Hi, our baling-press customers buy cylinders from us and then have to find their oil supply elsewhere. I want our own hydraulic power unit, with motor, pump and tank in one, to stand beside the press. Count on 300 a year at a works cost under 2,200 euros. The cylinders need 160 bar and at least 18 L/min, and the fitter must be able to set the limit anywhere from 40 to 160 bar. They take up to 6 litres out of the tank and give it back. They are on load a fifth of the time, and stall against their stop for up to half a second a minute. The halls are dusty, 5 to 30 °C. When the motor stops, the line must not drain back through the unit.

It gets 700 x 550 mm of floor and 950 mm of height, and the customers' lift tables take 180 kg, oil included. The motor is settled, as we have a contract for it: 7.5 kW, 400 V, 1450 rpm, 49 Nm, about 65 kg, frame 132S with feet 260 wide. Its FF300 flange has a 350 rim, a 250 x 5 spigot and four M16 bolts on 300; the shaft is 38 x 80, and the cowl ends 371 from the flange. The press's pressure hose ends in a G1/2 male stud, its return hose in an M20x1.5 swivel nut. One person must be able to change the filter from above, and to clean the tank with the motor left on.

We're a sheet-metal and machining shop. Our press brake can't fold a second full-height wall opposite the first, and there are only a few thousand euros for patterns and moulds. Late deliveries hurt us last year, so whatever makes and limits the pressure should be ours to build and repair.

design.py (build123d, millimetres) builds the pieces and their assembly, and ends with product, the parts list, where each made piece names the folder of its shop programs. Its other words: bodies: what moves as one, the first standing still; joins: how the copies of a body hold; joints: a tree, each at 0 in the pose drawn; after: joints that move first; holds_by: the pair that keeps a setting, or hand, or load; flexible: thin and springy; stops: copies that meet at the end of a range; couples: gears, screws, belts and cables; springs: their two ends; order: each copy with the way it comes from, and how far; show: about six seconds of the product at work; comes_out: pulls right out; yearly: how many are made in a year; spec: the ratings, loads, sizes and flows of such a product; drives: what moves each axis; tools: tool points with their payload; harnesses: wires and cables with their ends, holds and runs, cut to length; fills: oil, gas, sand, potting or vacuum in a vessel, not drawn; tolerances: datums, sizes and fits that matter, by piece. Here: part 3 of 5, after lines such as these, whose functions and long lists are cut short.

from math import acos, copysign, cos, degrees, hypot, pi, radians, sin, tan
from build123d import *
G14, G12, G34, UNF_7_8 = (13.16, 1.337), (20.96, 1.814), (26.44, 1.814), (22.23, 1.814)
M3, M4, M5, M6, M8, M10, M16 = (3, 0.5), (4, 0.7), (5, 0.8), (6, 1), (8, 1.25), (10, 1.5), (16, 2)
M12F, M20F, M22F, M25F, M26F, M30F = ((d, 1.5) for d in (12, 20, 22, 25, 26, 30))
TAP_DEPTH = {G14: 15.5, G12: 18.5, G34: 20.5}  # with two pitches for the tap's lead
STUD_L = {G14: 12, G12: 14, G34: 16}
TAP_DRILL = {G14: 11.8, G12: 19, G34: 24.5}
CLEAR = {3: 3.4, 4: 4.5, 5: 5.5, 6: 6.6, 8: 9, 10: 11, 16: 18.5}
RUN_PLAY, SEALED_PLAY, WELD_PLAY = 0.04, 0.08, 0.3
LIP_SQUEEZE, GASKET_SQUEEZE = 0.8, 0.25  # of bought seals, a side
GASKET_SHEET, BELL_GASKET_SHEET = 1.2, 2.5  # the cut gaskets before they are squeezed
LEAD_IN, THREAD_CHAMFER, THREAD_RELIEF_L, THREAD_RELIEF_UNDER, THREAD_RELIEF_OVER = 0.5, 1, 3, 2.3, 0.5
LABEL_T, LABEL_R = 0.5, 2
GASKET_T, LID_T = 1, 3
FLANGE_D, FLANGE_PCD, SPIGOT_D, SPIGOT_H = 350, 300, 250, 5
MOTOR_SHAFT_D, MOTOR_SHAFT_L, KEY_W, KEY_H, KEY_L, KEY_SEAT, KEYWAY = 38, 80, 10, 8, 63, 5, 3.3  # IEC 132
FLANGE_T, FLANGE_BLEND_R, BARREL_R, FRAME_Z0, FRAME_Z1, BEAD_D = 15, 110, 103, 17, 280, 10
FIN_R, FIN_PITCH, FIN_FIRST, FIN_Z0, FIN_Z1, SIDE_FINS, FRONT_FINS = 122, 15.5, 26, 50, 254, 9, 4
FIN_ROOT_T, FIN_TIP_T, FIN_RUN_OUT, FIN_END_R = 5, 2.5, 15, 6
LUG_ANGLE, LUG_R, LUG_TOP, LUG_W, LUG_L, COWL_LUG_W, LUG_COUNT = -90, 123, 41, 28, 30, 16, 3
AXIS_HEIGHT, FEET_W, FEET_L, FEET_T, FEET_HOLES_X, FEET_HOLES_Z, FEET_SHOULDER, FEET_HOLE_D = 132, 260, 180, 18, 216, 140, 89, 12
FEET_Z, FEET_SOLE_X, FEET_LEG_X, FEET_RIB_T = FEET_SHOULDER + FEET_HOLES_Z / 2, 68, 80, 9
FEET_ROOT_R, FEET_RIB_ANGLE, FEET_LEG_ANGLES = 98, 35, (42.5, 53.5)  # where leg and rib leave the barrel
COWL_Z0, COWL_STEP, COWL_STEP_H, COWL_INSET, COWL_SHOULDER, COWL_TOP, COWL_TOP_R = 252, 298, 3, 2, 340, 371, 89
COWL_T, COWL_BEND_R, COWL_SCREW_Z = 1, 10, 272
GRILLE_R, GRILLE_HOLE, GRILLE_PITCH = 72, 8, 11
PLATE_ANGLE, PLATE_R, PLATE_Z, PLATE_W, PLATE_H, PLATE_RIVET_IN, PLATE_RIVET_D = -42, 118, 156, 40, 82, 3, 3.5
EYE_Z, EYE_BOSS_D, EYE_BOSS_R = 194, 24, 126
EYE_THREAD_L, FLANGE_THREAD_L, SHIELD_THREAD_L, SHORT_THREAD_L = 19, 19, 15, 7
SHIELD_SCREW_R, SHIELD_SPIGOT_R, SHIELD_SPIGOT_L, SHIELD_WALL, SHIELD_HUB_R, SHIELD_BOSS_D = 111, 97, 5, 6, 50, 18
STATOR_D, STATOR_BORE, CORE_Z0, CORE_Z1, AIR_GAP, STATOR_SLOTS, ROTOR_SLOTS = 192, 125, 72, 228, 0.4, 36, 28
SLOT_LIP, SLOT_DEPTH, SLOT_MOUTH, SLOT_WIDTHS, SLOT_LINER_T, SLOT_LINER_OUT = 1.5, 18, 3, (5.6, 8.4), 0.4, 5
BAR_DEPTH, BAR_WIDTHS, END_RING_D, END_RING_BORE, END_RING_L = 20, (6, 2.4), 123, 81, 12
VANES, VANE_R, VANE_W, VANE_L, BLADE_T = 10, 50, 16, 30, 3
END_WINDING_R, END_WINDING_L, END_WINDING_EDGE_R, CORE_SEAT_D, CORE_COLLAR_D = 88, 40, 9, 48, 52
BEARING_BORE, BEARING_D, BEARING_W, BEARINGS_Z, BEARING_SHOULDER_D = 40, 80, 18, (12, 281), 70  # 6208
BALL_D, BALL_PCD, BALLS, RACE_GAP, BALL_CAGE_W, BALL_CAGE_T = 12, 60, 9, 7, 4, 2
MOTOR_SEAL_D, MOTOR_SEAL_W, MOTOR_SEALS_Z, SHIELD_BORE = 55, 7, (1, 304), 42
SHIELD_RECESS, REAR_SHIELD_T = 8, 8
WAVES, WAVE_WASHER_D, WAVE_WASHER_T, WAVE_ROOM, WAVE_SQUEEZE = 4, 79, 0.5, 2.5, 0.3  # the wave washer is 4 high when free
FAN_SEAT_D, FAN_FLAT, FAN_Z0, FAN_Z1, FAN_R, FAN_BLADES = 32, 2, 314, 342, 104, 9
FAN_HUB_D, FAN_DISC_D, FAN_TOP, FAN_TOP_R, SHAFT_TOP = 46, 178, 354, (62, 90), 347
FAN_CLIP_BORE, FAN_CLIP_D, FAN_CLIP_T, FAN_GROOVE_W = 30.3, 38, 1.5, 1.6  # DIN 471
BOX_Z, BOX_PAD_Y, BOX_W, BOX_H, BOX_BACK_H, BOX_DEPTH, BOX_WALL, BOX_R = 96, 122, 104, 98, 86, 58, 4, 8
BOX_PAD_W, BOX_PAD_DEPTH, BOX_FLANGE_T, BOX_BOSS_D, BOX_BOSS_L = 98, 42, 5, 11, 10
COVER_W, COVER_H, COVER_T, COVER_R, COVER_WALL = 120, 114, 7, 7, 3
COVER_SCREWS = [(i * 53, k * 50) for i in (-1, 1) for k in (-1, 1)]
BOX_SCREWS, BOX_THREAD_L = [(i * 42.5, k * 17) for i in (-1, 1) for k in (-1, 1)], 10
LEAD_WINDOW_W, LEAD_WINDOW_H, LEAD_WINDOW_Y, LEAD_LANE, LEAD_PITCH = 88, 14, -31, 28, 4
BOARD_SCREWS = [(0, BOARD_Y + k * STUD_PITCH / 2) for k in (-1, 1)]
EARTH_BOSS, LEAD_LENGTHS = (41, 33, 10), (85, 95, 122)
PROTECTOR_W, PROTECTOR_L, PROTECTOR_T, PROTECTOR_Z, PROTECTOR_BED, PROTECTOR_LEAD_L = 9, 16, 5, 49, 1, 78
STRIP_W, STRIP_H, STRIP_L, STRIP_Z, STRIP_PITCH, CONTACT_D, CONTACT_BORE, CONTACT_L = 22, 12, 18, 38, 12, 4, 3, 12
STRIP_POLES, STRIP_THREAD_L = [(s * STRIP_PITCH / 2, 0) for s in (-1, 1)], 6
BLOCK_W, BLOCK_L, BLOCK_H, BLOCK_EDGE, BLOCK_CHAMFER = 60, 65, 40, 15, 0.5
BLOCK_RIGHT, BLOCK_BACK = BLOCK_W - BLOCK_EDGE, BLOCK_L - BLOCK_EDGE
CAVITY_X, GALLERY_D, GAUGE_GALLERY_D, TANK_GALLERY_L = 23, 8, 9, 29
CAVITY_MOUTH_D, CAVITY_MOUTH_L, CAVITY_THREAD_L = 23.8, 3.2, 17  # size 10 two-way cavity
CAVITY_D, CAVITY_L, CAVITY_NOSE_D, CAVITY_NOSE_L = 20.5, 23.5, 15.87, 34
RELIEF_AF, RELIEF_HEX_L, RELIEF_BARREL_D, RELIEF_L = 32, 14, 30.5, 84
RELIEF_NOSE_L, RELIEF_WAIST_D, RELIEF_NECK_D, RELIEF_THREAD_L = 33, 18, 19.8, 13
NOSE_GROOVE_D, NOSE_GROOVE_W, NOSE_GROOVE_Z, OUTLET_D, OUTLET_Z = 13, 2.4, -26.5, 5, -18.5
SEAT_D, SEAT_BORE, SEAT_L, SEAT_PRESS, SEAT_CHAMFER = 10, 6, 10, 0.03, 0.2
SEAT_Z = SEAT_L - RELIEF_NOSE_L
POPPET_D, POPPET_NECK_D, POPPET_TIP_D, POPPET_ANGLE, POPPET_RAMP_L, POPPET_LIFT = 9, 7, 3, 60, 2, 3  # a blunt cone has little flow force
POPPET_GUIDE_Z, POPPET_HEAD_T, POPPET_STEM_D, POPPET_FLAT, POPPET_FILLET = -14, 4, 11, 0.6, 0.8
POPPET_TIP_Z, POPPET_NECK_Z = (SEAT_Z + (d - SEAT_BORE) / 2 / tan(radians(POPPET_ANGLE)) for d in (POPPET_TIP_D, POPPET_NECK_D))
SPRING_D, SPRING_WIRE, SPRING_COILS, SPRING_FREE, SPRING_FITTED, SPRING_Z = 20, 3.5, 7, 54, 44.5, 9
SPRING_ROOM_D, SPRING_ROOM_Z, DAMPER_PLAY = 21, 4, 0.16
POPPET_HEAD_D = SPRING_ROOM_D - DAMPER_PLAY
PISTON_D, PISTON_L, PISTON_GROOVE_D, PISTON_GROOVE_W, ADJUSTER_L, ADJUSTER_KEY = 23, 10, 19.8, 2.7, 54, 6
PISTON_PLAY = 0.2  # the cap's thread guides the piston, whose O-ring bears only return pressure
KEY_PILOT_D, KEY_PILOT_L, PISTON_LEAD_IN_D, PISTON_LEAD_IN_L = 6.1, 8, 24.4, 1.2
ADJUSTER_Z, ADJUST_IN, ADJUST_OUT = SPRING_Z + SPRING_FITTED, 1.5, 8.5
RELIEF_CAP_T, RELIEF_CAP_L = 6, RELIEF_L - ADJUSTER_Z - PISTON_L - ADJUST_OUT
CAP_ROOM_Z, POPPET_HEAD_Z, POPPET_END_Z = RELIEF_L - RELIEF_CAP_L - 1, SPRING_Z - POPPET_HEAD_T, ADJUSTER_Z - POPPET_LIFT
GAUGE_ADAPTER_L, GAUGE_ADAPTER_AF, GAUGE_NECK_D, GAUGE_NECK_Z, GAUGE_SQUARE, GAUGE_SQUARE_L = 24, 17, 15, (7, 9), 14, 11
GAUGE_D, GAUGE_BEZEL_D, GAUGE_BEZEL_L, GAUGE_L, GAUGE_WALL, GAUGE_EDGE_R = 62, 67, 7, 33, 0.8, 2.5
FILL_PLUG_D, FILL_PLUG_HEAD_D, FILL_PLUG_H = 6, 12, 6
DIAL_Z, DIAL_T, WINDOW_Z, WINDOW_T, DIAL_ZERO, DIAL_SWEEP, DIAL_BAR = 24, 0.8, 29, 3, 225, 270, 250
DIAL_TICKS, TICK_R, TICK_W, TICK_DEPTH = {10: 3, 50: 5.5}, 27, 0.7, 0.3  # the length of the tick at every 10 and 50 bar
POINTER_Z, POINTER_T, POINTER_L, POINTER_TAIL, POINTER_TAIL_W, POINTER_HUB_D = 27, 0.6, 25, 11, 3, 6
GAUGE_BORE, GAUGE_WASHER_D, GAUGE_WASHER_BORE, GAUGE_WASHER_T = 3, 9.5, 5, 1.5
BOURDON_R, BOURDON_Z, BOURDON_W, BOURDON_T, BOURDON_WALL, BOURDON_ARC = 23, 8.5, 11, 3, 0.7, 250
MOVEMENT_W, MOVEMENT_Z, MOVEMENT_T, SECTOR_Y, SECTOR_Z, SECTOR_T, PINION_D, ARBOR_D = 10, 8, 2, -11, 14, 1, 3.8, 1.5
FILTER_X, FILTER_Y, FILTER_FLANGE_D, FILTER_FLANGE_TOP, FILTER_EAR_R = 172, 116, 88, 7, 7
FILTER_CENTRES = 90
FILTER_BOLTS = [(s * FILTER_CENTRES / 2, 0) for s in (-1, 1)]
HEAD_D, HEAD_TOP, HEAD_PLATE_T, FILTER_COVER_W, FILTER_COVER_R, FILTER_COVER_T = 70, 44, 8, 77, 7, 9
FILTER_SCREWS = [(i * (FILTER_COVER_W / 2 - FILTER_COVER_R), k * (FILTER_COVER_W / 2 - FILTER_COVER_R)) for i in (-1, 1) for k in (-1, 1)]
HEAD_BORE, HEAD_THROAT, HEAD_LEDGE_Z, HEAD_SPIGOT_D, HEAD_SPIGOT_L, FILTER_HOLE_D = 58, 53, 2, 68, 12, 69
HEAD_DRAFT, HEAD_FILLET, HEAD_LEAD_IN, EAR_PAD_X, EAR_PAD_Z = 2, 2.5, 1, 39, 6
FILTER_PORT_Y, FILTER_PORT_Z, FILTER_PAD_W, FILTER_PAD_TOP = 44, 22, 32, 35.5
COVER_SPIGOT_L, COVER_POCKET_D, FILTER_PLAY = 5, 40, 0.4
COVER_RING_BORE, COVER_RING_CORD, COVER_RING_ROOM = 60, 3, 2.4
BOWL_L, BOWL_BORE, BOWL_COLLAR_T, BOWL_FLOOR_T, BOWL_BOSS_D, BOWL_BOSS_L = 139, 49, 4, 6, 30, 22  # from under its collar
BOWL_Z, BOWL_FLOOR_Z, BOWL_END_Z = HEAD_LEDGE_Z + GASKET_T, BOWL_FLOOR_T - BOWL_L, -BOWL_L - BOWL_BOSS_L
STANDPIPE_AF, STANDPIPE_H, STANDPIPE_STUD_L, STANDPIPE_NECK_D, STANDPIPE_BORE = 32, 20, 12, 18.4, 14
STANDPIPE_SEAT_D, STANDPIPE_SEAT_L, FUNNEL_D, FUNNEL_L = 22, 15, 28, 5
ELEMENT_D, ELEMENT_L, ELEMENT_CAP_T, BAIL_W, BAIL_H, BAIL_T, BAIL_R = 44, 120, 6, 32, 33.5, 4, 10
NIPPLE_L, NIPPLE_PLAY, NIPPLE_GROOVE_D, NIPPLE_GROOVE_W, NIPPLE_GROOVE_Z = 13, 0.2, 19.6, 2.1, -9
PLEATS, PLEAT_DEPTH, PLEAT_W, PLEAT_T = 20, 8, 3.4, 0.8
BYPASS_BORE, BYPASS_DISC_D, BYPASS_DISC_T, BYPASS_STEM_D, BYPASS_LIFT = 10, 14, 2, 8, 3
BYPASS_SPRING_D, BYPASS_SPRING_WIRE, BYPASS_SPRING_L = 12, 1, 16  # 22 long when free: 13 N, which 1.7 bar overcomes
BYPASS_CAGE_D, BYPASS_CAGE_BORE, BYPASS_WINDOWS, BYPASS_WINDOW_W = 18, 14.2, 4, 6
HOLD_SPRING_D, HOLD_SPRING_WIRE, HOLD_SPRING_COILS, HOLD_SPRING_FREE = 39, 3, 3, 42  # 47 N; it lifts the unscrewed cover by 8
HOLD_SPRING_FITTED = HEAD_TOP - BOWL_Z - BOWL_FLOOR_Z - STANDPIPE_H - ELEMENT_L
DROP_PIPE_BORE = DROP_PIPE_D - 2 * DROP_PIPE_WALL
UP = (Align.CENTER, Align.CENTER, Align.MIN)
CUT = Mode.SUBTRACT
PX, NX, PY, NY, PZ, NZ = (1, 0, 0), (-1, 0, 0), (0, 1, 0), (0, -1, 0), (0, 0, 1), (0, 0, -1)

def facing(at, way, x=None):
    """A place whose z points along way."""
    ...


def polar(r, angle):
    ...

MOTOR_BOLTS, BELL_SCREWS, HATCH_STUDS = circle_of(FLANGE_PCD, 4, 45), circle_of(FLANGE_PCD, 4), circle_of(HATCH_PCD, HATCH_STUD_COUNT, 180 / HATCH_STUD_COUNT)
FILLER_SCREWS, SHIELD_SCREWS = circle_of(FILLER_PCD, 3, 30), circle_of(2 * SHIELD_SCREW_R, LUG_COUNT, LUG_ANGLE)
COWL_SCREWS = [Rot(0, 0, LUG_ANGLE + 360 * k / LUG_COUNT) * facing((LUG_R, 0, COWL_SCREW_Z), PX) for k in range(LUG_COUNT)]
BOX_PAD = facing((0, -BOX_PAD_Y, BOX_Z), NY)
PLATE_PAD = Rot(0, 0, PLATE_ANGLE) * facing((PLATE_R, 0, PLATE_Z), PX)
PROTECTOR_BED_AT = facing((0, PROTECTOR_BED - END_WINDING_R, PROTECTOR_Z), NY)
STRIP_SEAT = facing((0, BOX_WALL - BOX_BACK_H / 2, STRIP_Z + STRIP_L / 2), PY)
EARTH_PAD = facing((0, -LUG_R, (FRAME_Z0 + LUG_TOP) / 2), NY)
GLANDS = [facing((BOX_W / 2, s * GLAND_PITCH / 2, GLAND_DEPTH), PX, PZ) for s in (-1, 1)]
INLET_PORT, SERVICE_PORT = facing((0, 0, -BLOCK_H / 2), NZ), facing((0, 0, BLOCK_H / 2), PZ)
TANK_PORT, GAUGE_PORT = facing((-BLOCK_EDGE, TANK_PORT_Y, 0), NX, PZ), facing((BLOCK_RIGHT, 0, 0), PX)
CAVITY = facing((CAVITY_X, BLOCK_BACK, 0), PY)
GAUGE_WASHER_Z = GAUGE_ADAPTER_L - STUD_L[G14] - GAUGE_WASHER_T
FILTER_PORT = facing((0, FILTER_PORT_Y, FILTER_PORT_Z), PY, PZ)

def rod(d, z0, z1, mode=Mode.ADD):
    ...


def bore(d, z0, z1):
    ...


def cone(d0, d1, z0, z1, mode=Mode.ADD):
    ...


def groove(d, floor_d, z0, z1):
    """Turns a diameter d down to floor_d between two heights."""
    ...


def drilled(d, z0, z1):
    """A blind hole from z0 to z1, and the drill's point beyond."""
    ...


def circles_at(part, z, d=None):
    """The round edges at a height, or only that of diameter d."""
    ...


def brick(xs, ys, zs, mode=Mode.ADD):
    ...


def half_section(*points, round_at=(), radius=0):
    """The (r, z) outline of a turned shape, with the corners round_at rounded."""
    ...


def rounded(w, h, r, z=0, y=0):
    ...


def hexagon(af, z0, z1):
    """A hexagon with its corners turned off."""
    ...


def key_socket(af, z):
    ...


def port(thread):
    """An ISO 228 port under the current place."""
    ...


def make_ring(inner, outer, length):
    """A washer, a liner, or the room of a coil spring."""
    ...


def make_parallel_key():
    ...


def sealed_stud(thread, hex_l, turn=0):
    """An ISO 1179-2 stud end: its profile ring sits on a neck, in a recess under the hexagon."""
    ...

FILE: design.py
# ---------------------------------------------------------------- valve block and relief valve

def make_valve_block():
    with BuildPart() as p:
        brick((-BLOCK_EDGE, BLOCK_RIGHT), (-BLOCK_EDGE, BLOCK_BACK), (-BLOCK_H / 2, BLOCK_H / 2))
        chamfer(p.edges(), BLOCK_CHAMFER)
        with Locations(INLET_PORT, SERVICE_PORT, TANK_PORT):  # G1/2 ports
            port(G12)
        bore(TAP_DRILL[G12], -BLOCK_H / 2, BLOCK_H / 2)
        with Locations(GAUGE_PORT):  # G1/4 port; its drilling also feeds the relief valve
            port(G14)
            bore(GAUGE_GALLERY_D, 0, -BLOCK_RIGHT)
        with Locations(TANK_PORT):
            drilled(GALLERY_D, 0, -TANK_GALLERY_L)
        with Locations(CAVITY):  # size 10 cavity, with lead-ins for both O-rings
            for d, top, bottom in ((CAVITY_MOUTH_D, 0, -CAVITY_MOUTH_L), (CAVITY_NOSE_D, -CAVITY_L, -CAVITY_NOSE_L)):
                bore(d, top, bottom)
                cone(d + 2 * LEAD_IN, d, top, top - LEAD_IN, CUT)
            bore(UNF_7_8[0], 0, -CAVITY_THREAD_L)
            bore(CAVITY_D, 0, -CAVITY_L)
            drilled(GALLERY_D, 0, -BLOCK_BACK)
    return p.part


def make_relief_body():
    nose = CAVITY_NOSE_D - SEALED_PLAY
    with BuildPart() as p:
        rod(nose, -RELIEF_NOSE_L, SEAT_Z)  # size 10 cartridge
        groove(nose, NOSE_GROOVE_D, NOSE_GROOVE_Z - NOSE_GROOVE_W / 2, NOSE_GROOVE_Z + NOSE_GROOVE_W / 2)
        rod(RELIEF_WAIST_D, SEAT_Z, -RELIEF_THREAD_L)
        rod(UNF_7_8[0], -RELIEF_THREAD_L, -CAVITY_MOUTH_L)
        chamfer(circles_at(p, -RELIEF_THREAD_L, UNF_7_8[0]), THREAD_CHAMFER)
        rod(RELIEF_NECK_D, -CAVITY_MOUTH_L, 0)
        add(hexagon(RELIEF_AF, 0, RELIEF_HEX_L))
        rod(RELIEF_BARREL_D, RELIEF_HEX_L, RELIEF_L)
        chamfer(circles_at(p, -RELIEF_NOSE_L) + circles_at(p, RELIEF_L), LEAD_IN)
        bore(SEAT_D, -RELIEF_NOSE_L, SEAT_Z)
        chamfer(circles_at(p, -RELIEF_NOSE_L, SEAT_D), LEAD_IN)
        bore(POPPET_D, SEAT_Z, SPRING_ROOM_Z)
        bore(SPRING_ROOM_D, SPRING_ROOM_Z, RELIEF_L)
        bore(PISTON_D, ADJUSTER_Z - ADJUST_IN, RELIEF_L)  # this step limits the setting to 189 bar
        cone(PISTON_D, PISTON_LEAD_IN_D, CAP_ROOM_Z - PISTON_LEAD_IN_L, CAP_ROOM_Z, CUT)
        bore(M26F[0] + THREAD_RELIEF_OVER, CAP_ROOM_Z, CAP_ROOM_Z + THREAD_RELIEF_L)
        bore(M26F[0], CAP_ROOM_Z, RELIEF_L)
        with Locations(facing((0, 0, OUTLET_Z), PX), facing((0, 0, OUTLET_Z), PY)):
            bore(OUTLET_D, -RELIEF_WAIST_D, RELIEF_WAIST_D)
    return p.part


def make_relief_seat():
    with BuildPart() as p:
        rod(SEAT_D + SEAT_PRESS, -SEAT_L, 0)
        chamfer(circles_at(p, 0), SEAT_CHAMFER)
        bore(SEAT_BORE, -SEAT_L, 0)
    return p.part


def make_relief_poppet():
    guide = POPPET_D - RUN_PLAY
    with BuildPart() as p:
        cone(POPPET_TIP_D, POPPET_NECK_D, POPPET_TIP_Z, POPPET_NECK_Z)
        rod(POPPET_NECK_D, POPPET_NECK_Z, POPPET_GUIDE_Z)
        cone(POPPET_NECK_D, guide, POPPET_GUIDE_Z - POPPET_RAMP_L, POPPET_GUIDE_Z)
        rod(guide, POPPET_GUIDE_Z, POPPET_HEAD_Z)
        rod(POPPET_HEAD_D, POPPET_HEAD_Z, SPRING_Z)  # a damping piston: the oil under it must pass its rim, so the valve does not chatter
        chamfer(circles_at(p, POPPET_HEAD_Z, POPPET_HEAD_D), LEAD_IN)
        rod(POPPET_STEM_D, SPRING_Z, POPPET_END_Z)
        fillet(circles_at(p, POPPET_HEAD_Z, guide) + circles_at(p, SPRING_Z, POPPET_STEM_D), POPPET_FILLET)
        chamfer(circles_at(p, POPPET_END_Z), 2 * LEAD_IN)
        brick((POPPET_D / 2 - POPPET_FLAT, POPPET_D), (-POPPET_D, POPPET_D), (SEAT_Z, POPPET_HEAD_Z), CUT)  # vents the spring room
    return p.part


def make_relief_spring():
    return make_ring(SPRING_D - 2 * SPRING_WIRE, SPRING_D, SPRING_FITTED)


def make_adjusting_screw():
    with BuildPart() as p:
        rod(PISTON_D - PISTON_PLAY, 0, PISTON_L)
        chamfer(p.edges().filter_by(GeomType.CIRCLE), LEAD_IN)
        groove(PISTON_D, PISTON_GROOVE_D, (PISTON_L - PISTON_GROOVE_W) / 2, (PISTON_L + PISTON_GROOVE_W) / 2)
        rod(M12F[0] - THREAD_RELIEF_UNDER, PISTON_L, PISTON_L + THREAD_RELIEF_L)
        rod(M12F[0], PISTON_L + THREAD_RELIEF_L, ADJUSTER_L)
        chamfer(circles_at(p, ADJUSTER_L), THREAD_CHAMFER)
        drilled(KEY_PILOT_D, ADJUSTER_L, ADJUSTER_L - KEY_PILOT_L)
        extrude(key_socket(ADJUSTER_KEY, ADJUSTER_L), -ADJUSTER_KEY, mode=CUT)
    return p.part


def make_relief_cap():
    with BuildPart() as p:
        rod(M26F[0], -RELIEF_CAP_L, -THREAD_RELIEF_L)
        chamfer(circles_at(p, -RELIEF_CAP_L), THREAD_CHAMFER)
        rod(M26F[0] - THREAD_RELIEF_UNDER, -THREAD_RELIEF_L, 0)
        add(hexagon(RELIEF_AF, 0, RELIEF_CAP_T))
        bore(M12F[0], -RELIEF_CAP_L, RELIEF_CAP_T)
    return p.part


# ---------------------------------------------------------------- pressure gauge (bought)

def make_gauge_adapter():
    with BuildPart() as p:
        sealed_stud(G14, GAUGE_NECK_Z[0])
        rod(GAUGE_NECK_D, *GAUGE_NECK_Z)
        add(hexagon(GAUGE_ADAPTER_AF, GAUGE_NECK_Z[1], GAUGE_ADAPTER_L))
        bore(G14[0], GAUGE_WASHER_Z, GAUGE_ADAPTER_L)  # EN 837 port: the gauge seals on a washer on its floor
        bore(GAUGE_BORE, -STUD_L[G14], GAUGE_ADAPTER_L)
    return p.part


def make_gauge_case():
    r, bezel, inside, hole = GAUGE_D / 2, GAUGE_BEZEL_D / 2, GAUGE_D / 2 - GAUGE_WALL, MOVEMENT_W / 2
    bezel_z, glass = GAUGE_L - GAUGE_BEZEL_L, WINDOW_Z + WINDOW_T
    with BuildPart() as p:
        revolve(half_section(
            (hole, 0), (r, 0), (r, bezel_z - 1), (bezel, bezel_z), (bezel, GAUGE_L), (inside - 1, GAUGE_L),
            (inside - 1, glass), (inside, glass), (inside, GAUGE_WALL), (hole, GAUGE_WALL), round_at=(1, 3, 4, 8), radius=GAUGE_EDGE_R), Axis.Z)
        with Locations(facing((0, r, GAUGE_L / 2), PY)):
            Cylinder(FILL_PLUG_D / 2, FILL_PLUG_H, mode=CUT)
    return p.part


def make_gauge_fill_plug():
    with BuildPart() as p:
        rod(FILL_PLUG_HEAD_D, 0, FILL_PLUG_H / 2)
        fillet(p.edges().sort_by(Axis.Z)[-1], 2)
        rod(FILL_PLUG_D, -FILL_PLUG_H / 3, FILL_PLUG_H)
        fillet(p.edges().sort_by(Axis.Z)[-1], 2)
    return p.part


def make_gauge_socket():
    """The brass socket with the curved tube that is brazed into it."""
    tip, side, channel = -GAUGE_SQUARE_L - STUD_L[G14], MOVEMENT_W / 2, (GAUGE_WALL + MOVEMENT_Z) / 2
    with BuildPart() as p:
        rod(G14[0], tip, -GAUGE_SQUARE_L)
        extrude(rounded(GAUGE_SQUARE, GAUGE_SQUARE, 1), -GAUGE_SQUARE_L)
        rod(MOVEMENT_W, 0, GAUGE_WALL)
        brick((-side, side), (-BOURDON_R - BOURDON_T, side + 1), (GAUGE_WALL, MOVEMENT_Z))
        brick((-side, side), (-BOURDON_R - BOURDON_T, BOURDON_T - BOURDON_R), (MOVEMENT_Z, SECTOR_Z + SECTOR_T))
        for wall, mode in ((0, Mode.ADD), (BOURDON_WALL, CUT)):
            with BuildSketch(Plane.YZ):
                with Locations((-BOURDON_R, BOURDON_Z)):
                    SlotOverall(BOURDON_W - 2 * wall, BOURDON_T - 2 * wall, rotation=90)
            revolve(axis=Axis((0, 0, 0), NZ), revolution_arc=BOURDON_ARC - degrees(2 * wall / BOURDON_R), mode=mode)
        bore(GAUGE_BORE, tip, channel + GAUGE_BORE / 2)
        with Locations(facing((0, 0, channel), NY)):
            bore(GAUGE_BORE - 1, 0, BOURDON_R)
    return p.part


def make_gauge_movement():
    """Plate, sector and the link to the tube's tip, as one piece."""
    side, tube_tip = MOVEMENT_W / 2, polar(BOURDON_R, -90 - BOURDON_ARC)
    with BuildPart() as p:
        brick((-side, side), (SECTOR_Y - side, side), (MOVEMENT_Z, MOVEMENT_Z + MOVEMENT_T))
        bore(ARBOR_D + 0.1, BOURDON_Z, MOVEMENT_Z + MOVEMENT_T)
        with Locations((0, SECTOR_Y)):
            rod(2 * ARBOR_D, MOVEMENT_Z, SECTOR_Z)
        with BuildSketch(Plane.XY.offset(SECTOR_Z)):
            with Locations((0, SECTOR_Y)):
                Polygon((0, 0), polar(GAUGE_D, 55), polar(GAUGE_D, 125), align=None)
                Circle(-SECTOR_Y - PINION_D / 2 - 0.1, mode=Mode.INTERSECT)
                Circle(2 * ARBOR_D)
            for leg in (((0, SECTOR_Y), (MOVEMENT_W, SECTOR_Y)), ((MOVEMENT_W, SECTOR_Y), tube_tip)):
                SlotArc(Edge.make_line(*leg), 2 * SECTOR_T)
        extrude(amount=SECTOR_T, dir=PZ)
    return p.part


def make_gauge_dial():
    with BuildPart() as p:
        rod(GAUGE_D - 2 * GAUGE_WALL, 0, DIAL_T)
        bore(2 * ARBOR_D, 0, DIAL_T)
        with BuildSketch(Plane.XY.offset(DIAL_T)):
            for bar, length in DIAL_TICKS.items():
                with PolarLocations(TICK_R - length / 2, DIAL_BAR // bar + 1, DIAL_ZERO, -DIAL_SWEEP, endpoint=True):
                    Rectangle(length, TICK_W)
        extrude(amount=-TICK_DEPTH, mode=CUT)
    return p.part


def make_gauge_window():
    with BuildPart() as p:
        rod(GAUGE_D - 2 * GAUGE_WALL, 0, WINDOW_T)
    return p.part


def make_gauge_pointer():
    with BuildPart() as p:
        rod(ARBOR_D, BOURDON_Z, POINTER_Z)
        rod(PINION_D, MOVEMENT_Z + MOVEMENT_T, SECTOR_Z + 2 * SECTOR_T)
        with BuildSketch(Plane.XY.offset(POINTER_Z)):
            Polygon((-POINTER_TAIL, -POINTER_TAIL_W / 2), (POINTER_L, -TICK_W / 2), (POINTER_L, TICK_W / 2), (-POINTER_TAIL, POINTER_TAIL_W / 2), align=None)
            Circle(POINTER_HUB_D / 2)
        extrude(amount=POINTER_T)
    return p.part


# ---------------------------------------------------------------- return filter

def filter_foot(z):
    with BuildSketch(Plane.XY.offset(z)) as outline:
        Circle(FILTER_FLANGE_D / 2)
        SlotCenterToCenter(FILTER_CENTRES, 2 * FILTER_EAR_R)
    return outline.sketch


def filter_square(z):
    return rounded(FILTER_COVER_W, FILTER_COVER_W, FILTER_COVER_R, z)


def make_filter_gasket():
    with BuildPart() as p:
        extrude(filter_foot(0), GASKET_SHEET)
        bore(FILTER_HOLE_D, 0, GASKET_SHEET)
        with Locations(*FILTER_BOLTS):
            bore(CLEAR[6], 0, GASKET_SHEET)
    return p.part


def filter_slab(z0, z1, draft):
    """The room between two heights at the parting, which narrows to both sides by the draft."""
    far = FILTER_COVER_W
    fall = far * tan(radians(draft))
    with BuildPart(mode=Mode.PRIVATE) as p:
        with BuildSketch(Plane.YZ):
            Polygon((-far, z0 + fall), (0, z0), (far, z0 + fall), (far, z1 - fall), (0, z1), (-far, z1 - fall), align=None)
        extrude(amount=far, both=True)
    return p.part


def filter_waist():
    """The room between the head's foot and its top plate, round the barrel and the pad."""
    with BuildPart(mode=Mode.PRIVATE) as p:
        add(filter_slab(FILTER_FLANGE_TOP + FILTER_FLANGE_D / 2 * tan(radians(HEAD_DRAFT)), HEAD_TOP - HEAD_PLATE_T, -HEAD_DRAFT))
        with BuildSketch() as barrel:
            Circle(HEAD_D / 2)
            add(filter_pad(0, 2 * FILTER_COVER_W))
            fillet(barrel.vertices().filter_by_position(Axis.Y, 1, HEAD_D / 2), 2 * HEAD_FILLET)
        extrude(amount=HEAD_TOP, mode=CUT)
        fillet([e for e in p.edges(Select.NEW) if e.bounding_box().size.Z < HEAD_PLATE_T and abs(e.center().X) < HEAD_D / 2], HEAD_FILLET)
    return p.part


def filter_pad(z, length=FILTER_PORT_Y):
    """The pad that takes the port, seen from above."""
    with BuildSketch(Plane.XY.offset(z)) as outline:
        Trapezoid(FILTER_PAD_W + 2 * FILTER_PORT_Y * tan(radians(HEAD_DRAFT)), length, 90 - HEAD_DRAFT, align=(Align.CENTER, Align.MIN))
    return outline.sketch


def make_filter_head():
    with BuildPart() as p:
        extrude(filter_foot(GASKET_T), FILTER_PORT_Z - GASKET_T)
        extrude(filter_square(HEAD_TOP), FILTER_PORT_Z - HEAD_TOP)
        extrude(filter_pad(GASKET_T), FILTER_PAD_TOP - GASKET_T)
        add(filter_waist(), mode=CUT)
        rod(HEAD_SPIGOT_D, GASKET_T - HEAD_SPIGOT_L, GASKET_T)
        with Locations(FILTER_PORT):  # G1/2 port
            bore(G12[0], -TAP_DEPTH[G12], 0)
            bore(TAP_DRILL[G12], -FILTER_PORT_Y, 0)
        chamfer(circles_at(p, GASKET_T - HEAD_SPIGOT_L), HEAD_LEAD_IN)
        bore(HEAD_THROAT, GASKET_T - HEAD_SPIGOT_L, HEAD_TOP)
        bore(HEAD_BORE, HEAD_LEDGE_Z, HEAD_TOP)  # the bowl hangs on this ledge
        bore(COVER_RING_BORE + 2 * COVER_RING_CORD, HEAD_TOP - COVER_RING_ROOM, HEAD_TOP)  # a face seal, which lets the cover go
        with PolarLocations(0, 2):  # flats for the washers
            brick((EAR_PAD_X, FILTER_CENTRES), (-HEAD_D / 2, HEAD_D / 2), (EAR_PAD_Z, FILTER_PORT_Z), CUT)
        with Locations(*FILTER_BOLTS):
            bore(CLEAR[6], GASKET_T, EAR_PAD_Z)
        with Locations(*FILTER_SCREWS):
            bore(M5[0], FILTER_PORT_Z, HEAD_TOP)
    return p.part


def make_filter_cover():
    with BuildPart() as p:
        rod(HEAD_BORE - FILTER_PLAY, -COVER_SPIGOT_L, 0)
        chamfer(circles_at(p, -COVER_SPIGOT_L), HEAD_LEAD_IN)
        extrude(filter_square(0), FILTER_COVER_T)
        chamfer(p.edges().group_by(Axis.Z)[-1], LEAD_IN)
        bore(COVER_POCKET_D, -COVER_SPIGOT_L, 0)
        with Locations(*FILTER_SCREWS):
            bore(CLEAR[5], 0, FILTER_COVER_T)
    return p.part


def make_filter_bowl():
    with BuildPart() as p:
        rod(HEAD_BORE - FILTER_PLAY, 0, BOWL_COLLAR_T)
        rod(HEAD_THROAT - FILTER_PLAY, -BOWL_L, 0)
        rod(BOWL_BOSS_D, BOWL_END_Z, BOWL_FLOOR_Z)
        chamfer(circles_at(p, -BOWL_L, HEAD_THROAT - FILTER_PLAY) + circles_at(p, BOWL_END_Z), HEAD_LEAD_IN)
        bore(BOWL_BORE, BOWL_FLOOR_Z, BOWL_COLLAR_T)
        chamfer(circles_at(p, BOWL_COLLAR_T, BOWL_BORE), HEAD_LEAD_IN)
        bore(G12[0], BOWL_END_Z, BOWL_FLOOR_Z)  # G1/2, for the standpipe above and the drop pipe below
    return p.part


def make_standpipe():
    """It holds the clean outlet above the settled dirt, and its funnel catches the element wherever the bowl lets it fall."""
    with BuildPart() as p:
        rod(G12[0], -STANDPIPE_STUD_L, -THREAD_RELIEF_L)
        chamfer(circles_at(p, -STANDPIPE_STUD_L), THREAD_CHAMFER)
        rod(STANDPIPE_NECK_D, -THREAD_RELIEF_L, 0)
        add(hexagon(STANDPIPE_AF, 0, STANDPIPE_H))
        bore(STANDPIPE_BORE, -STANDPIPE_STUD_L, STANDPIPE_H)
        bore(STANDPIPE_SEAT_D, STANDPIPE_H - STANDPIPE_SEAT_L, STANDPIPE_H)  # takes the element's nipple and its O-ring
        cone(FUNNEL_D, STANDPIPE_SEAT_D, STANDPIPE_H, STANDPIPE_H - FUNNEL_L, CUT)
    return p.part


def make_bowl_gasket():
    return make_ring(HEAD_THROAT - FILTER_PLAY, HEAD_BORE - FILTER_PLAY, GASKET_SHEET)


def make_element_spring():
    return make_ring(HOLD_SPRING_D - 2 * HOLD_SPRING_WIRE, HOLD_SPRING_D, HOLD_SPRING_FITTED)


def make_filter_element():
    top, nipple = ELEMENT_L - ELEMENT_CAP_T, STANDPIPE_SEAT_D - NIPPLE_PLAY
    cage, flank = top - BYPASS_DISC_T - BYPASS_SPRING_L, [(-3 * PLEAT_T, 0), (-PLEAT_DEPTH, PLEAT_W / 2 - PLEAT_T), (-PLEAT_DEPTH, PLEAT_W / 2), (-PLEAT_T, PLEAT_T / 2)]
    with BuildPart() as p:
        rod(nipple, -NIPPLE_L, 0)
        chamfer(circles_at(p, -NIPPLE_L), LEAD_IN)
        groove(nipple, NIPPLE_GROOVE_D, NIPPLE_GROOVE_Z - NIPPLE_GROOVE_W / 2, NIPPLE_GROOVE_Z + NIPPLE_GROOVE_W / 2)
        rod(ELEMENT_D, 0, ELEMENT_CAP_T)
        bore(DROP_PIPE_BORE, -NIPPLE_L, ELEMENT_CAP_T)
        rod(ELEMENT_D, top, ELEMENT_L)
        with BuildSketch(Plane.XZ):  # the bail centres the spring, and ends just under the cover, which shuts only on a seated element
            with Locations((0, ELEMENT_L)):
                RectangleRounded(BAIL_W, 2 * BAIL_H, BAIL_R)
                RectangleRounded(BAIL_W - 2 * BAIL_T, 2 * (BAIL_H - BAIL_T), BAIL_R - BAIL_T, mode=CUT)
                Rectangle(BAIL_W, BAIL_H, align=(Align.CENTER, Align.MAX), mode=CUT)
        extrude(amount=BAIL_T / 2, both=True)
        rod(BYPASS_CAGE_D, cage - BYPASS_DISC_T, top)
        bore(BYPASS_CAGE_BORE, cage, top)
        with PolarLocations(BYPASS_CAGE_BORE / 2, BYPASS_WINDOWS):
            brick(*[(-BYPASS_WINDOW_W / 2, BYPASS_WINDOW_W / 2)] * 2, (cage + BYPASS_LIFT, top), CUT)
        bore(BYPASS_BORE, top, ELEMENT_L)
        with BuildSketch(Plane.XY.offset(ELEMENT_CAP_T)):
            with PolarLocations(ELEMENT_D / 2, PLEATS):
                Polygon(*((x, -y) for x, y in flank), *flank[:0:-1], align=None)
        extrude(amount=top - ELEMENT_CAP_T, dir=PZ)
    return p.part


def make_bypass_poppet():
    with BuildPart() as p:
        rod(BYPASS_DISC_D, 0, BYPASS_DISC_T)
        rod(BYPASS_STEM_D, BYPASS_DISC_T, BYPASS_DISC_T + BYPASS_SPRING_L - BYPASS_LIFT)
    return p.part

# ---------------------------------------------------------------- motor (bought)

def motor_fins():
    """Four banks of parallel fins, trimmed to one circle and run out at both ends."""
    side = [(k - SIDE_FINS // 2) * FIN_PITCH for k in range(SIDE_FINS)]
    front = [s * (FIN_FIRST + k * FIN_PITCH) for s in (-1, 1) for k in range(FRONT_FINS)]
    sunk, low = BARREL_R - 3, FIN_Z0 - 2
    with BuildPart(mode=Mode.PRIVATE) as p:
        with BuildSketch(Plane.XY.offset(FRAME_Z0)):
            for angle, bank in ((0, side), (90, side[1:-1]), (180, side), (270, front)):
                for v in bank:
                    root, tip = (BARREL_R ** 2 - v ** 2) ** 0.5 - 4, (FIN_R ** 2 - v ** 2) ** 0.5 + 2
                    with Locations(Rot(0, 0, angle) * Pos(0, v)):
                        Polygon((root, -FIN_ROOT_T / 2), (tip, -FIN_TIP_T / 2), (tip, FIN_TIP_T / 2), (root, FIN_ROOT_T / 2), align=None)
        extrude(amount=FRAME_Z1 - FRAME_Z0)
        revolve(half_section((sunk, low), (FIN_R, low + FIN_RUN_OUT), (FIN_R, FIN_Z1 - 4), (sunk, FIN_Z1), round_at=(1, 2), radius=FIN_END_R),
                Axis.Z, mode=Mode.INTERSECT)
    return p.part


def motor_feet():
    """IEC 132S feet, each on a leg and with a rib across its middle."""
    sole, tip = AXIS_HEIGHT - FEET_T, FEET_W / 2
    outside, inside = (polar(FEET_ROOT_R, angle) for angle in FEET_LEG_ANGLES)
    with BuildPart(mode=Mode.PRIVATE) as p:
        with BuildSketch(Plane.XY.offset(FEET_Z)) as foot:
            Polygon(inside, outside, (FEET_LEG_X, sole), (tip, sole), (tip, AXIS_HEIGHT), (FEET_SOLE_X, AXIS_HEIGHT), align=None)
            fillet(foot.vertices().filter_by_position(Axis.Y, sole - 1, sole + 1), 4)
        extrude(amount=FEET_L / 2, both=True)
        with BuildSketch(Plane.XY.offset(FEET_Z)):
            Polygon(inside, polar(BARREL_R - 2, FEET_RIB_ANGLE), (tip, sole), (FEET_LEG_X, sole + 1), align=None)
        extrude(amount=FEET_RIB_T / 2, both=True)
        mirror(about=Plane.YZ)
        with Locations(facing((0, AXIS_HEIGHT, FEET_Z), PY)), GridLocations(FEET_HOLES_X, FEET_HOLES_Z, 2, 2):
            bore(FEET_HOLE_D, -FEET_T, 0)
    return p.part


def box_pad(z):
    return rounded(BOX_PAD_W, BOX_BACK_H, 6, z)


def lead_window(z0, z1):
    with Locations((0, LEAD_WINDOW_Y, z0)):
        Box(LEAD_WINDOW_W, LEAD_WINDOW_H, z1 - z0, align=UP, mode=CUT)


def make_motor_frame():
    pad = BOX_PAD * Pos(0, 0, -GASKET_T)
    with BuildPart() as p:
        rod(2 * BARREL_R, FRAME_Z0, FRAME_Z1)
        with Locations(*[polar(BARREL_R + 1, a + s * PLATE_ANGLE) for a in (0, 180) for s in (-1, 1)]):  # beads between the banks
            rod(BEAD_D, FIN_Z0, FIN_Z1)
        add(motor_feet())
        with BuildSketch(Plane.XY.offset(FRAME_Z0)):
            with PolarLocations(LUG_R - LUG_L / 2, LUG_COUNT, LUG_ANGLE):
                RectangleRounded(LUG_L, LUG_W, 6)
        extrude(amount=LUG_TOP - FRAME_Z0)
        for count, z in ((LUG_COUNT, FIN_Z1 + 2), (1, EYE_Z)):  # the cowl's lugs; the front one runs down as a rib
            with BuildSketch(Plane.XY.offset(z)):
                with PolarLocations(LUG_R, count, LUG_ANGLE):
                    Rectangle(2 * LUG_L, COWL_LUG_W)
                Circle(LUG_R, mode=Mode.INTERSECT)
            extrude(amount=FRAME_Z1 - z)
        with BuildSketch(Plane.XZ.offset(EYE_BOSS_R)):  # boss for an eye bolt
            with Locations((0, EYE_Z)):
                Circle(EYE_BOSS_D / 2)
                Rectangle(EYE_BOSS_D, EYE_Z - BOX_Z - BOX_BACK_H / 2 - 2, align=(Align.CENTER, Align.MAX))
        extrude(amount=STATOR_D / 2 - EYE_BOSS_R)
        brick((-EYE_BOSS_D / 2, EYE_BOSS_D / 2), (GASKET_T - BOX_PAD_Y, -STATOR_D / 2), (BOX_Z, EYE_Z))
        extrude(pad * box_pad(0), -BOX_PAD_DEPTH)
        with Locations(PLATE_PAD):
            Box(PLATE_W, PLATE_H + 2, PLATE_R - STATOR_D / 2, align=(Align.CENTER, Align.CENTER, Align.MAX))
        bore(STATOR_D, FRAME_Z0, FRAME_Z1)
        for z, way in ((FRAME_Z0, 1), (FRAME_Z1, -1)):
            bore(2 * SHIELD_SPIGOT_R, z, z + way * (SHIELD_SPIGOT_L + 1))
        with Locations(*SHIELD_SCREWS):
            bore(M8[0], FRAME_Z0, FRAME_Z0 + FLANGE_THREAD_L)
            bore(M6[0], FRAME_Z1 - SHIELD_THREAD_L, FRAME_Z1)
        with Locations(EARTH_PAD, *COWL_SCREWS):
            bore(M5[0], -SHORT_THREAD_L, 0)
        with Locations(facing((0, -EYE_BOSS_R, EYE_Z), NY)):
            bore(M10[0], -EYE_THREAD_L, 0)
            cone(M10[0] + 2 * THREAD_CHAMFER, M10[0], 0, -THREAD_CHAMFER, CUT)
        add(motor_fins())
        with Locations(pad):
            lead_window(-BOX_PAD_DEPTH - 2, 0)
            with Locations(*BOX_SCREWS):
                bore(M5[0], -BOX_THREAD_L, 0)
    return p.part


def make_motor_flange():
    rim, spigot, seat, hub = FLANGE_D / 2, (SPIGOT_D - RUN_PLAY) / 2, BEARINGS_Z[0], SHIELD_HUB_R
    face, collar, lip = MOTOR_SEALS_Z[0], FRAME_Z0 + SHIELD_SPIGOT_L, SHIELD_SPIGOT_R - SHIELD_WALL
    with BuildPart() as p:
        revolve(half_section(
            (0, face), (hub, face), (hub + SHIELD_RECESS, SHIELD_RECESS), (spigot - SHIELD_WALL, SHIELD_RECESS), (spigot - SHIELD_WALL, -SPIGOT_H),
            (spigot - 1, -SPIGOT_H), (spigot, 1 - SPIGOT_H), (spigot, 0), (rim, 0), (rim, FLANGE_T), (FLANGE_BLEND_R, FLANGE_T), (BARREL_R + 2, FRAME_Z0),
            (SHIELD_SPIGOT_R, FRAME_Z0), (SHIELD_SPIGOT_R, collar), (lip, collar), (lip - 2, FLANGE_T), (hub + 2, FLANGE_T),
            (hub - 1, seat + BEARING_W), (0, seat + BEARING_W), round_at=(9,), radius=3), Axis.Z)
        bore(BEARING_D, seat, seat + BEARING_W)
        bore(BEARING_SHOULDER_D, seat - 2, seat)
        bore(MOTOR_SEAL_D, 0, face + MOTOR_SEAL_W)
        bore(SHIELD_BORE, 0, seat)
        with Locations(*MOTOR_BOLTS):  # FF300 flange
            bore(CLEAR[16], 0, FLANGE_T)
        with Locations(*SHIELD_SCREWS):
            rod(SHIELD_BOSS_D, FLANGE_T, FRAME_Z0)
            bore(CLEAR[8], SHIELD_RECESS, FRAME_Z0)
    return p.part


def make_motor_rear_shield():
    top, seat, hub = MOTOR_SEALS_Z[1] + MOTOR_SEAL_W, BEARINGS_Z[1] + BEARING_W + WAVE_ROOM, SHIELD_HUB_R
    collar, lip = FRAME_Z1 - SHIELD_SPIGOT_L, SHIELD_SPIGOT_R - SHIELD_WALL
    with BuildPart() as p:
        revolve(half_section(
            (0, FRAME_Z1), (hub - 2, FRAME_Z1), (hub, seat - 2), (lip - 3, FRAME_Z1 + SHIELD_WALL), (lip, collar), (SHIELD_SPIGOT_R, collar),
            (SHIELD_SPIGOT_R, FRAME_Z1), (BARREL_R, FRAME_Z1), (BARREL_R, FRAME_Z1 + REAR_SHIELD_T), (BEARING_D / 2, top), (0, top)), Axis.Z)
        with BuildSketch(Plane.XY.offset(FRAME_Z1)):
            with PolarLocations(BARREL_R + 3, LUG_COUNT, LUG_ANGLE):
                SlotCenterPoint((0, 0), (SHIELD_SCREW_R - BARREL_R - 3, 0), COWL_LUG_W)
        extrude(amount=REAR_SHIELD_T)
        bore(BEARING_D, FRAME_Z1, seat)
        bore(MOTOR_SEAL_D, MOTOR_SEALS_Z[1], top)
        bore(SHIELD_BORE, seat, top)
        with Locations(*SHIELD_SCREWS):
            bore(CLEAR[6], FRAME_Z1, top)
    return p.part


def slots(r0, r1, widths, count, z, inset=0):
    """A ring of slots that taper from one width at r0 to another at r1."""
    with BuildSketch(Plane.XY.offset(z)) as ring:
        with PolarLocations(0, count):
            (a, v), (b, w) = (r0 + inset, widths[0] / 2 - inset), (r1 - inset, widths[1] / 2 - inset)
            Polygon((a, -v), (b, -w), (b, w), (a, v), align=None)
    return ring.sketch


def stator_slots(z, inset=0, count=STATOR_SLOTS):
    return slots(STATOR_BORE / 2 + SLOT_LIP, STATOR_BORE / 2 + SLOT_DEPTH, SLOT_WIDTHS, count, z, inset)


def make_stator_core():
    with BuildPart() as p:
        with BuildSketch(Plane.XY.offset(CORE_Z0)):
            Circle(STATOR_D / 2)
            Circle(STATOR_BORE / 2, mode=CUT)
            add(stator_slots(0), mode=CUT)
            with PolarLocations(STATOR_BORE / 2, STATOR_SLOTS):
                Rectangle(3 * SLOT_LIP, SLOT_MOUTH, mode=CUT)
        extrude(amount=CORE_Z1 - CORE_Z0)
    return p.part


def make_slot_liner():
    """The insulation of one slot, with the strip that shuts its mouth."""
    with BuildPart() as p:
        for inset, mode in ((0, Mode.ADD), (SLOT_LINER_T, CUT)):
            extrude(stator_slots(CORE_Z0 - SLOT_LINER_OUT, inset, 1), CORE_Z1 - CORE_Z0 + 2 * SLOT_LINER_OUT, mode=mode)
    return p.part


def make_stator_winding():
    inner = STATOR_BORE / 2 + 1
    with BuildPart() as p:
        for z, way in ((CORE_Z0, -1), (CORE_Z1, 1)):
            start, end = z + way * SLOT_LINER_OUT, z + way * END_WINDING_L
            revolve(half_section((inner, start), (END_WINDING_R, start), (END_WINDING_R, end), (inner + 3, end), round_at=(2, 3), radius=END_WINDING_EDGE_R), Axis.Z)
        with Locations(PROTECTOR_BED_AT):
            add(make_thermal_protector(), mode=CUT)
        extrude(stator_slots(CORE_Z0 - SLOT_LINER_OUT, SLOT_LINER_T), CORE_Z1 - CORE_Z0 + 2 * SLOT_LINER_OUT)
    return p.part


def make_thermal_protector():
    """A bimetal switch, laced into the end winding; it opens at 150 C."""
    with BuildPart(mode=Mode.PRIVATE) as p:
        extrude(rounded(PROTECTOR_W, PROTECTOR_L, 1), PROTECTOR_T)
    return p.part


def rotor_slots():
    r = STATOR_BORE / 2 - AIR_GAP
    return slots(r - BAR_DEPTH, r - SLOT_LIP, BAR_WIDTHS[::-1], ROTOR_SLOTS, CORE_Z0)


def make_rotor_core():
    with BuildPart() as p:
        rod(STATOR_BORE - 2 * AIR_GAP, CORE_Z0, CORE_Z1)
        bore(CORE_SEAT_D, CORE_Z0, CORE_Z1)
        extrude(rotor_slots(), CORE_Z1 - CORE_Z0, mode=CUT)
    return p.part


def make_rotor_cage():
    with BuildPart() as p:
        for z, way in ((CORE_Z0, -1), (CORE_Z1, 1)):
            rod(END_RING_D, z, z + way * END_RING_L)
            bore(END_RING_BORE, z, z + way * END_RING_L)
            with PolarLocations(VANE_R, VANES):  # stirring vanes
                brick((-VANE_W / 2, VANE_W / 2), (-BLADE_T / 2, BLADE_T / 2), (z, z + way * VANE_L))
        extrude(rotor_slots(), CORE_Z1 - CORE_Z0)
    return p.part


def make_motor_shaft():
    with BuildPart() as p:
        rod(MOTOR_SHAFT_D, -MOTOR_SHAFT_L, 0)  # keyed shaft 38
        rod(BEARING_BORE, 0, FAN_Z0)
        rod(CORE_SEAT_D, BEARINGS_Z[0] + BEARING_W, BEARINGS_Z[1])
        rod(CORE_COLLAR_D, CORE_Z0 - END_RING_L, CORE_Z0)
        rod(FAN_SEAT_D, FAN_Z0, SHAFT_TOP)
        groove(FAN_SEAT_D, FAN_CLIP_BORE, FAN_Z1, FAN_Z1 + FAN_GROOVE_W)
        chamfer([p.edges().sort_by(Axis.Z)[k] for k in (0, -1)], 1)
        brick((FAN_SEAT_D / 2 - FAN_FLAT, FAN_SEAT_D), (-FAN_SEAT_D, FAN_SEAT_D), (FAN_Z0, SHAFT_TOP), CUT)  # the flat drives the fan
        add(Pos(MOTOR_SHAFT_D / 2 - KEY_SEAT, 0, -MOTOR_SHAFT_L / 2) * make_parallel_key(), mode=CUT)
    return p.part


def make_bearing_ring(inner, outer):
    with BuildPart() as p:
        add(make_ring(inner, outer, BEARING_W))
        with Locations((0, 0, BEARING_W / 2)):
            Torus(BALL_PCD / 2, BALL_D / 2 + RUN_PLAY / 2, mode=CUT)
    return p.part


def make_bearing_balls():
    with BuildPart() as p:
        Cylinder((BALL_PCD + BALL_CAGE_W) / 2, BALL_CAGE_T)
        Cylinder((BALL_PCD - BALL_CAGE_W) / 2, BALL_CAGE_T, mode=CUT)
        with PolarLocations(BALL_PCD / 2, BALLS):
            Sphere(BALL_D / 2)
    return p.part


def make_wave_washer():
    """It presses on the upper bearing's outer ring, and so preloads both bearings."""
    rise, angles = WAVE_ROOM + WAVE_SQUEEZE - WAVE_WASHER_T, [45 * k / WAVES for k in range(8 * WAVES)]
    with BuildPart() as p:
        with BuildLine(mode=Mode.PRIVATE) as rims:
            for d in (BEARING_SHOULDER_D, WAVE_WASHER_D):
                Spline(*[(*polar(d / 2, a), rise * sin(radians(WAVES * a / 2)) ** 2) for a in angles], periodic=True)
        extrude(Face.make_surface_from_curves(*rims.edges()), WAVE_WASHER_T, dir=PZ)
    return p.part


def make_motor_fan():
    root, foot = FAN_HUB_D / 2 - BLADE_T, FAN_Z0 + 1
    with BuildPart() as p:
        with BuildSketch(*[Plane.XZ.rotated((0, 0, 360 * k / FAN_BLADES)) for k in range(FAN_BLADES)]):
            Polygon((root, foot), (FAN_R, foot), (FAN_R, FAN_Z1), *((r, FAN_TOP) for r in FAN_TOP_R[::-1]), (root, (FAN_Z0 + FAN_Z1) / 2), align=None)
        extrude(amount=BLADE_T / 2, both=True)
        rod(FAN_DISC_D, FAN_Z0, FAN_Z0 + BLADE_T)
        rod(FAN_HUB_D, FAN_Z0, FAN_Z1)
        with BuildSketch(Plane.XY.offset(FAN_Z0)):
            Circle(FAN_SEAT_D / 2)
            split(bisect_by=Plane.YZ.offset(FAN_SEAT_D / 2 - FAN_FLAT), keep=Keep.BOTTOM)
        extrude(amount=FAN_Z1 - FAN_Z0, mode=CUT)
    return p.part


def make_fan_cowl():
    cells = range(-GRILLE_R // GRILLE_PITCH, GRILLE_R // GRILLE_PITCH + 2)
    with BuildPart() as p:
        for inset, mode in ((0, Mode.ADD), (COWL_T, CUT)):
            skirt, step = LUG_R + COWL_T - inset, COWL_STEP - inset / 2
            revolve(half_section(
                (0, COWL_Z0), (skirt, COWL_Z0), (skirt, step - COWL_STEP_H / 2), (skirt - COWL_INSET, step + COWL_STEP_H / 2),
                (skirt - COWL_INSET, COWL_SHOULDER - inset / 2), (COWL_TOP_R - inset / 2, COWL_TOP - inset), (0, COWL_TOP - inset),
                round_at=(4, 5), radius=COWL_BEND_R - inset), Axis.Z, mode=mode)
        with Locations(*COWL_SCREWS):
            Cylinder(CLEAR[5] / 2, 4 * COWL_T, mode=CUT)
        with Locations(*[(i * GRILLE_PITCH, k * GRILLE_PITCH, COWL_TOP) for i in cells for k in cells if hypot(i, k) * GRILLE_PITCH < GRILLE_R]):
            Box(GRILLE_HOLE, GRILLE_HOLE, 4 * COWL_T, mode=CUT)
    return p.part


def make_rating_plate():
    with BuildPart() as p:
        extrude(rounded(PLATE_W, PLATE_H, LABEL_R), LABEL_T)
        with GridLocations(PLATE_W - 2 * PLATE_RIVET_IN, PLATE_H - 2 * PLATE_RIVET_IN, 2, 2):  # drive rivets
            rod(PLATE_RIVET_D, LABEL_T, LABEL_T + 1)
    return p.part


def box_flange(z):
    return rounded(COVER_W, COVER_H, COVER_R, z)


def box_room(height, z):
    return rounded(BOX_W - 2 * BOX_WALL, height - 2 * BOX_WALL, BOX_R - 3, z)


def make_terminal_box():
    seat, top = BOX_WALL - BOX_BACK_H / 2, STRIP_Z + STRIP_L
    with BuildPart() as p:
        loft([rounded(BOX_W, BOX_BACK_H, BOX_R), rounded(BOX_W, BOX_H, BOX_R, BOX_DEPTH)])
        extrude(box_flange(BOX_DEPTH), -BOX_FLANGE_T)
        with Locations(*COVER_SCREWS):
            rod(BOX_BOSS_D, BOX_DEPTH - BOX_BOSS_L, BOX_DEPTH)
            bore(M5[0], BOX_DEPTH - BOX_BOSS_L, BOX_DEPTH)
        loft([box_room(BOX_BACK_H, BOX_WALL), box_room(BOX_H, BOX_DEPTH)], mode=CUT)
        lead_window(0, BOX_WALL)
        with Locations(*BOX_SCREWS):
            bore(CLEAR[5], 0, BOX_WALL)
        with Locations(*BOARD_SCREWS):
            bore(M4[0], 0, BOX_WALL)
        with Locations(*GLANDS):
            bore(M25F[0], -BOX_WALL - 1, 0)
        with BuildSketch(Plane.YZ):  # seat of the terminal strip
            Polygon((seat, BOX_WALL), (seat, top), ((BOX_WALL - BOX_H) / 2, top), ((BOX_WALL - BOX_BACK_H) / 2, BOX_WALL), align=None)
        extrude(amount=STRIP_W / 2, both=True)
        with Locations(STRIP_SEAT):
            bore(M3[0], -STRIP_THREAD_L, 0)
        with Locations(EARTH_BOSS):
            rod(BOX_BOSS_D, BOX_WALL - EARTH_BOSS[2], 0)
            bore(M5[0], -SHORT_THREAD_L, 0)
    return p.part


def make_box_gasket():
    free = GASKET_T + GASKET_SQUEEZE
    with BuildPart() as p:
        extrude(box_pad(0), free)
        lead_window(0, free)
        with Locations(*BOX_SCREWS):
            bore(CLEAR[5], 0, free)
    return p.part


def make_terminal_gasket():
    free = GASKET_T + GASKET_SQUEEZE
    with BuildPart() as p:
        extrude(box_flange(0), free)
        extrude(box_room(BOX_H, 0), free, mode=CUT)
        with Locations(*COVER_SCREWS):
            bore(CLEAR[5], 0, free)
    return p.part


def cut_corners(w, h, corner, z):
    with BuildSketch(Plane.XY.offset(z)) as outline:
        Rectangle(w, h)
        chamfer(outline.vertices(), corner)
        fillet(outline.vertices(), 3)
    return outline.sketch
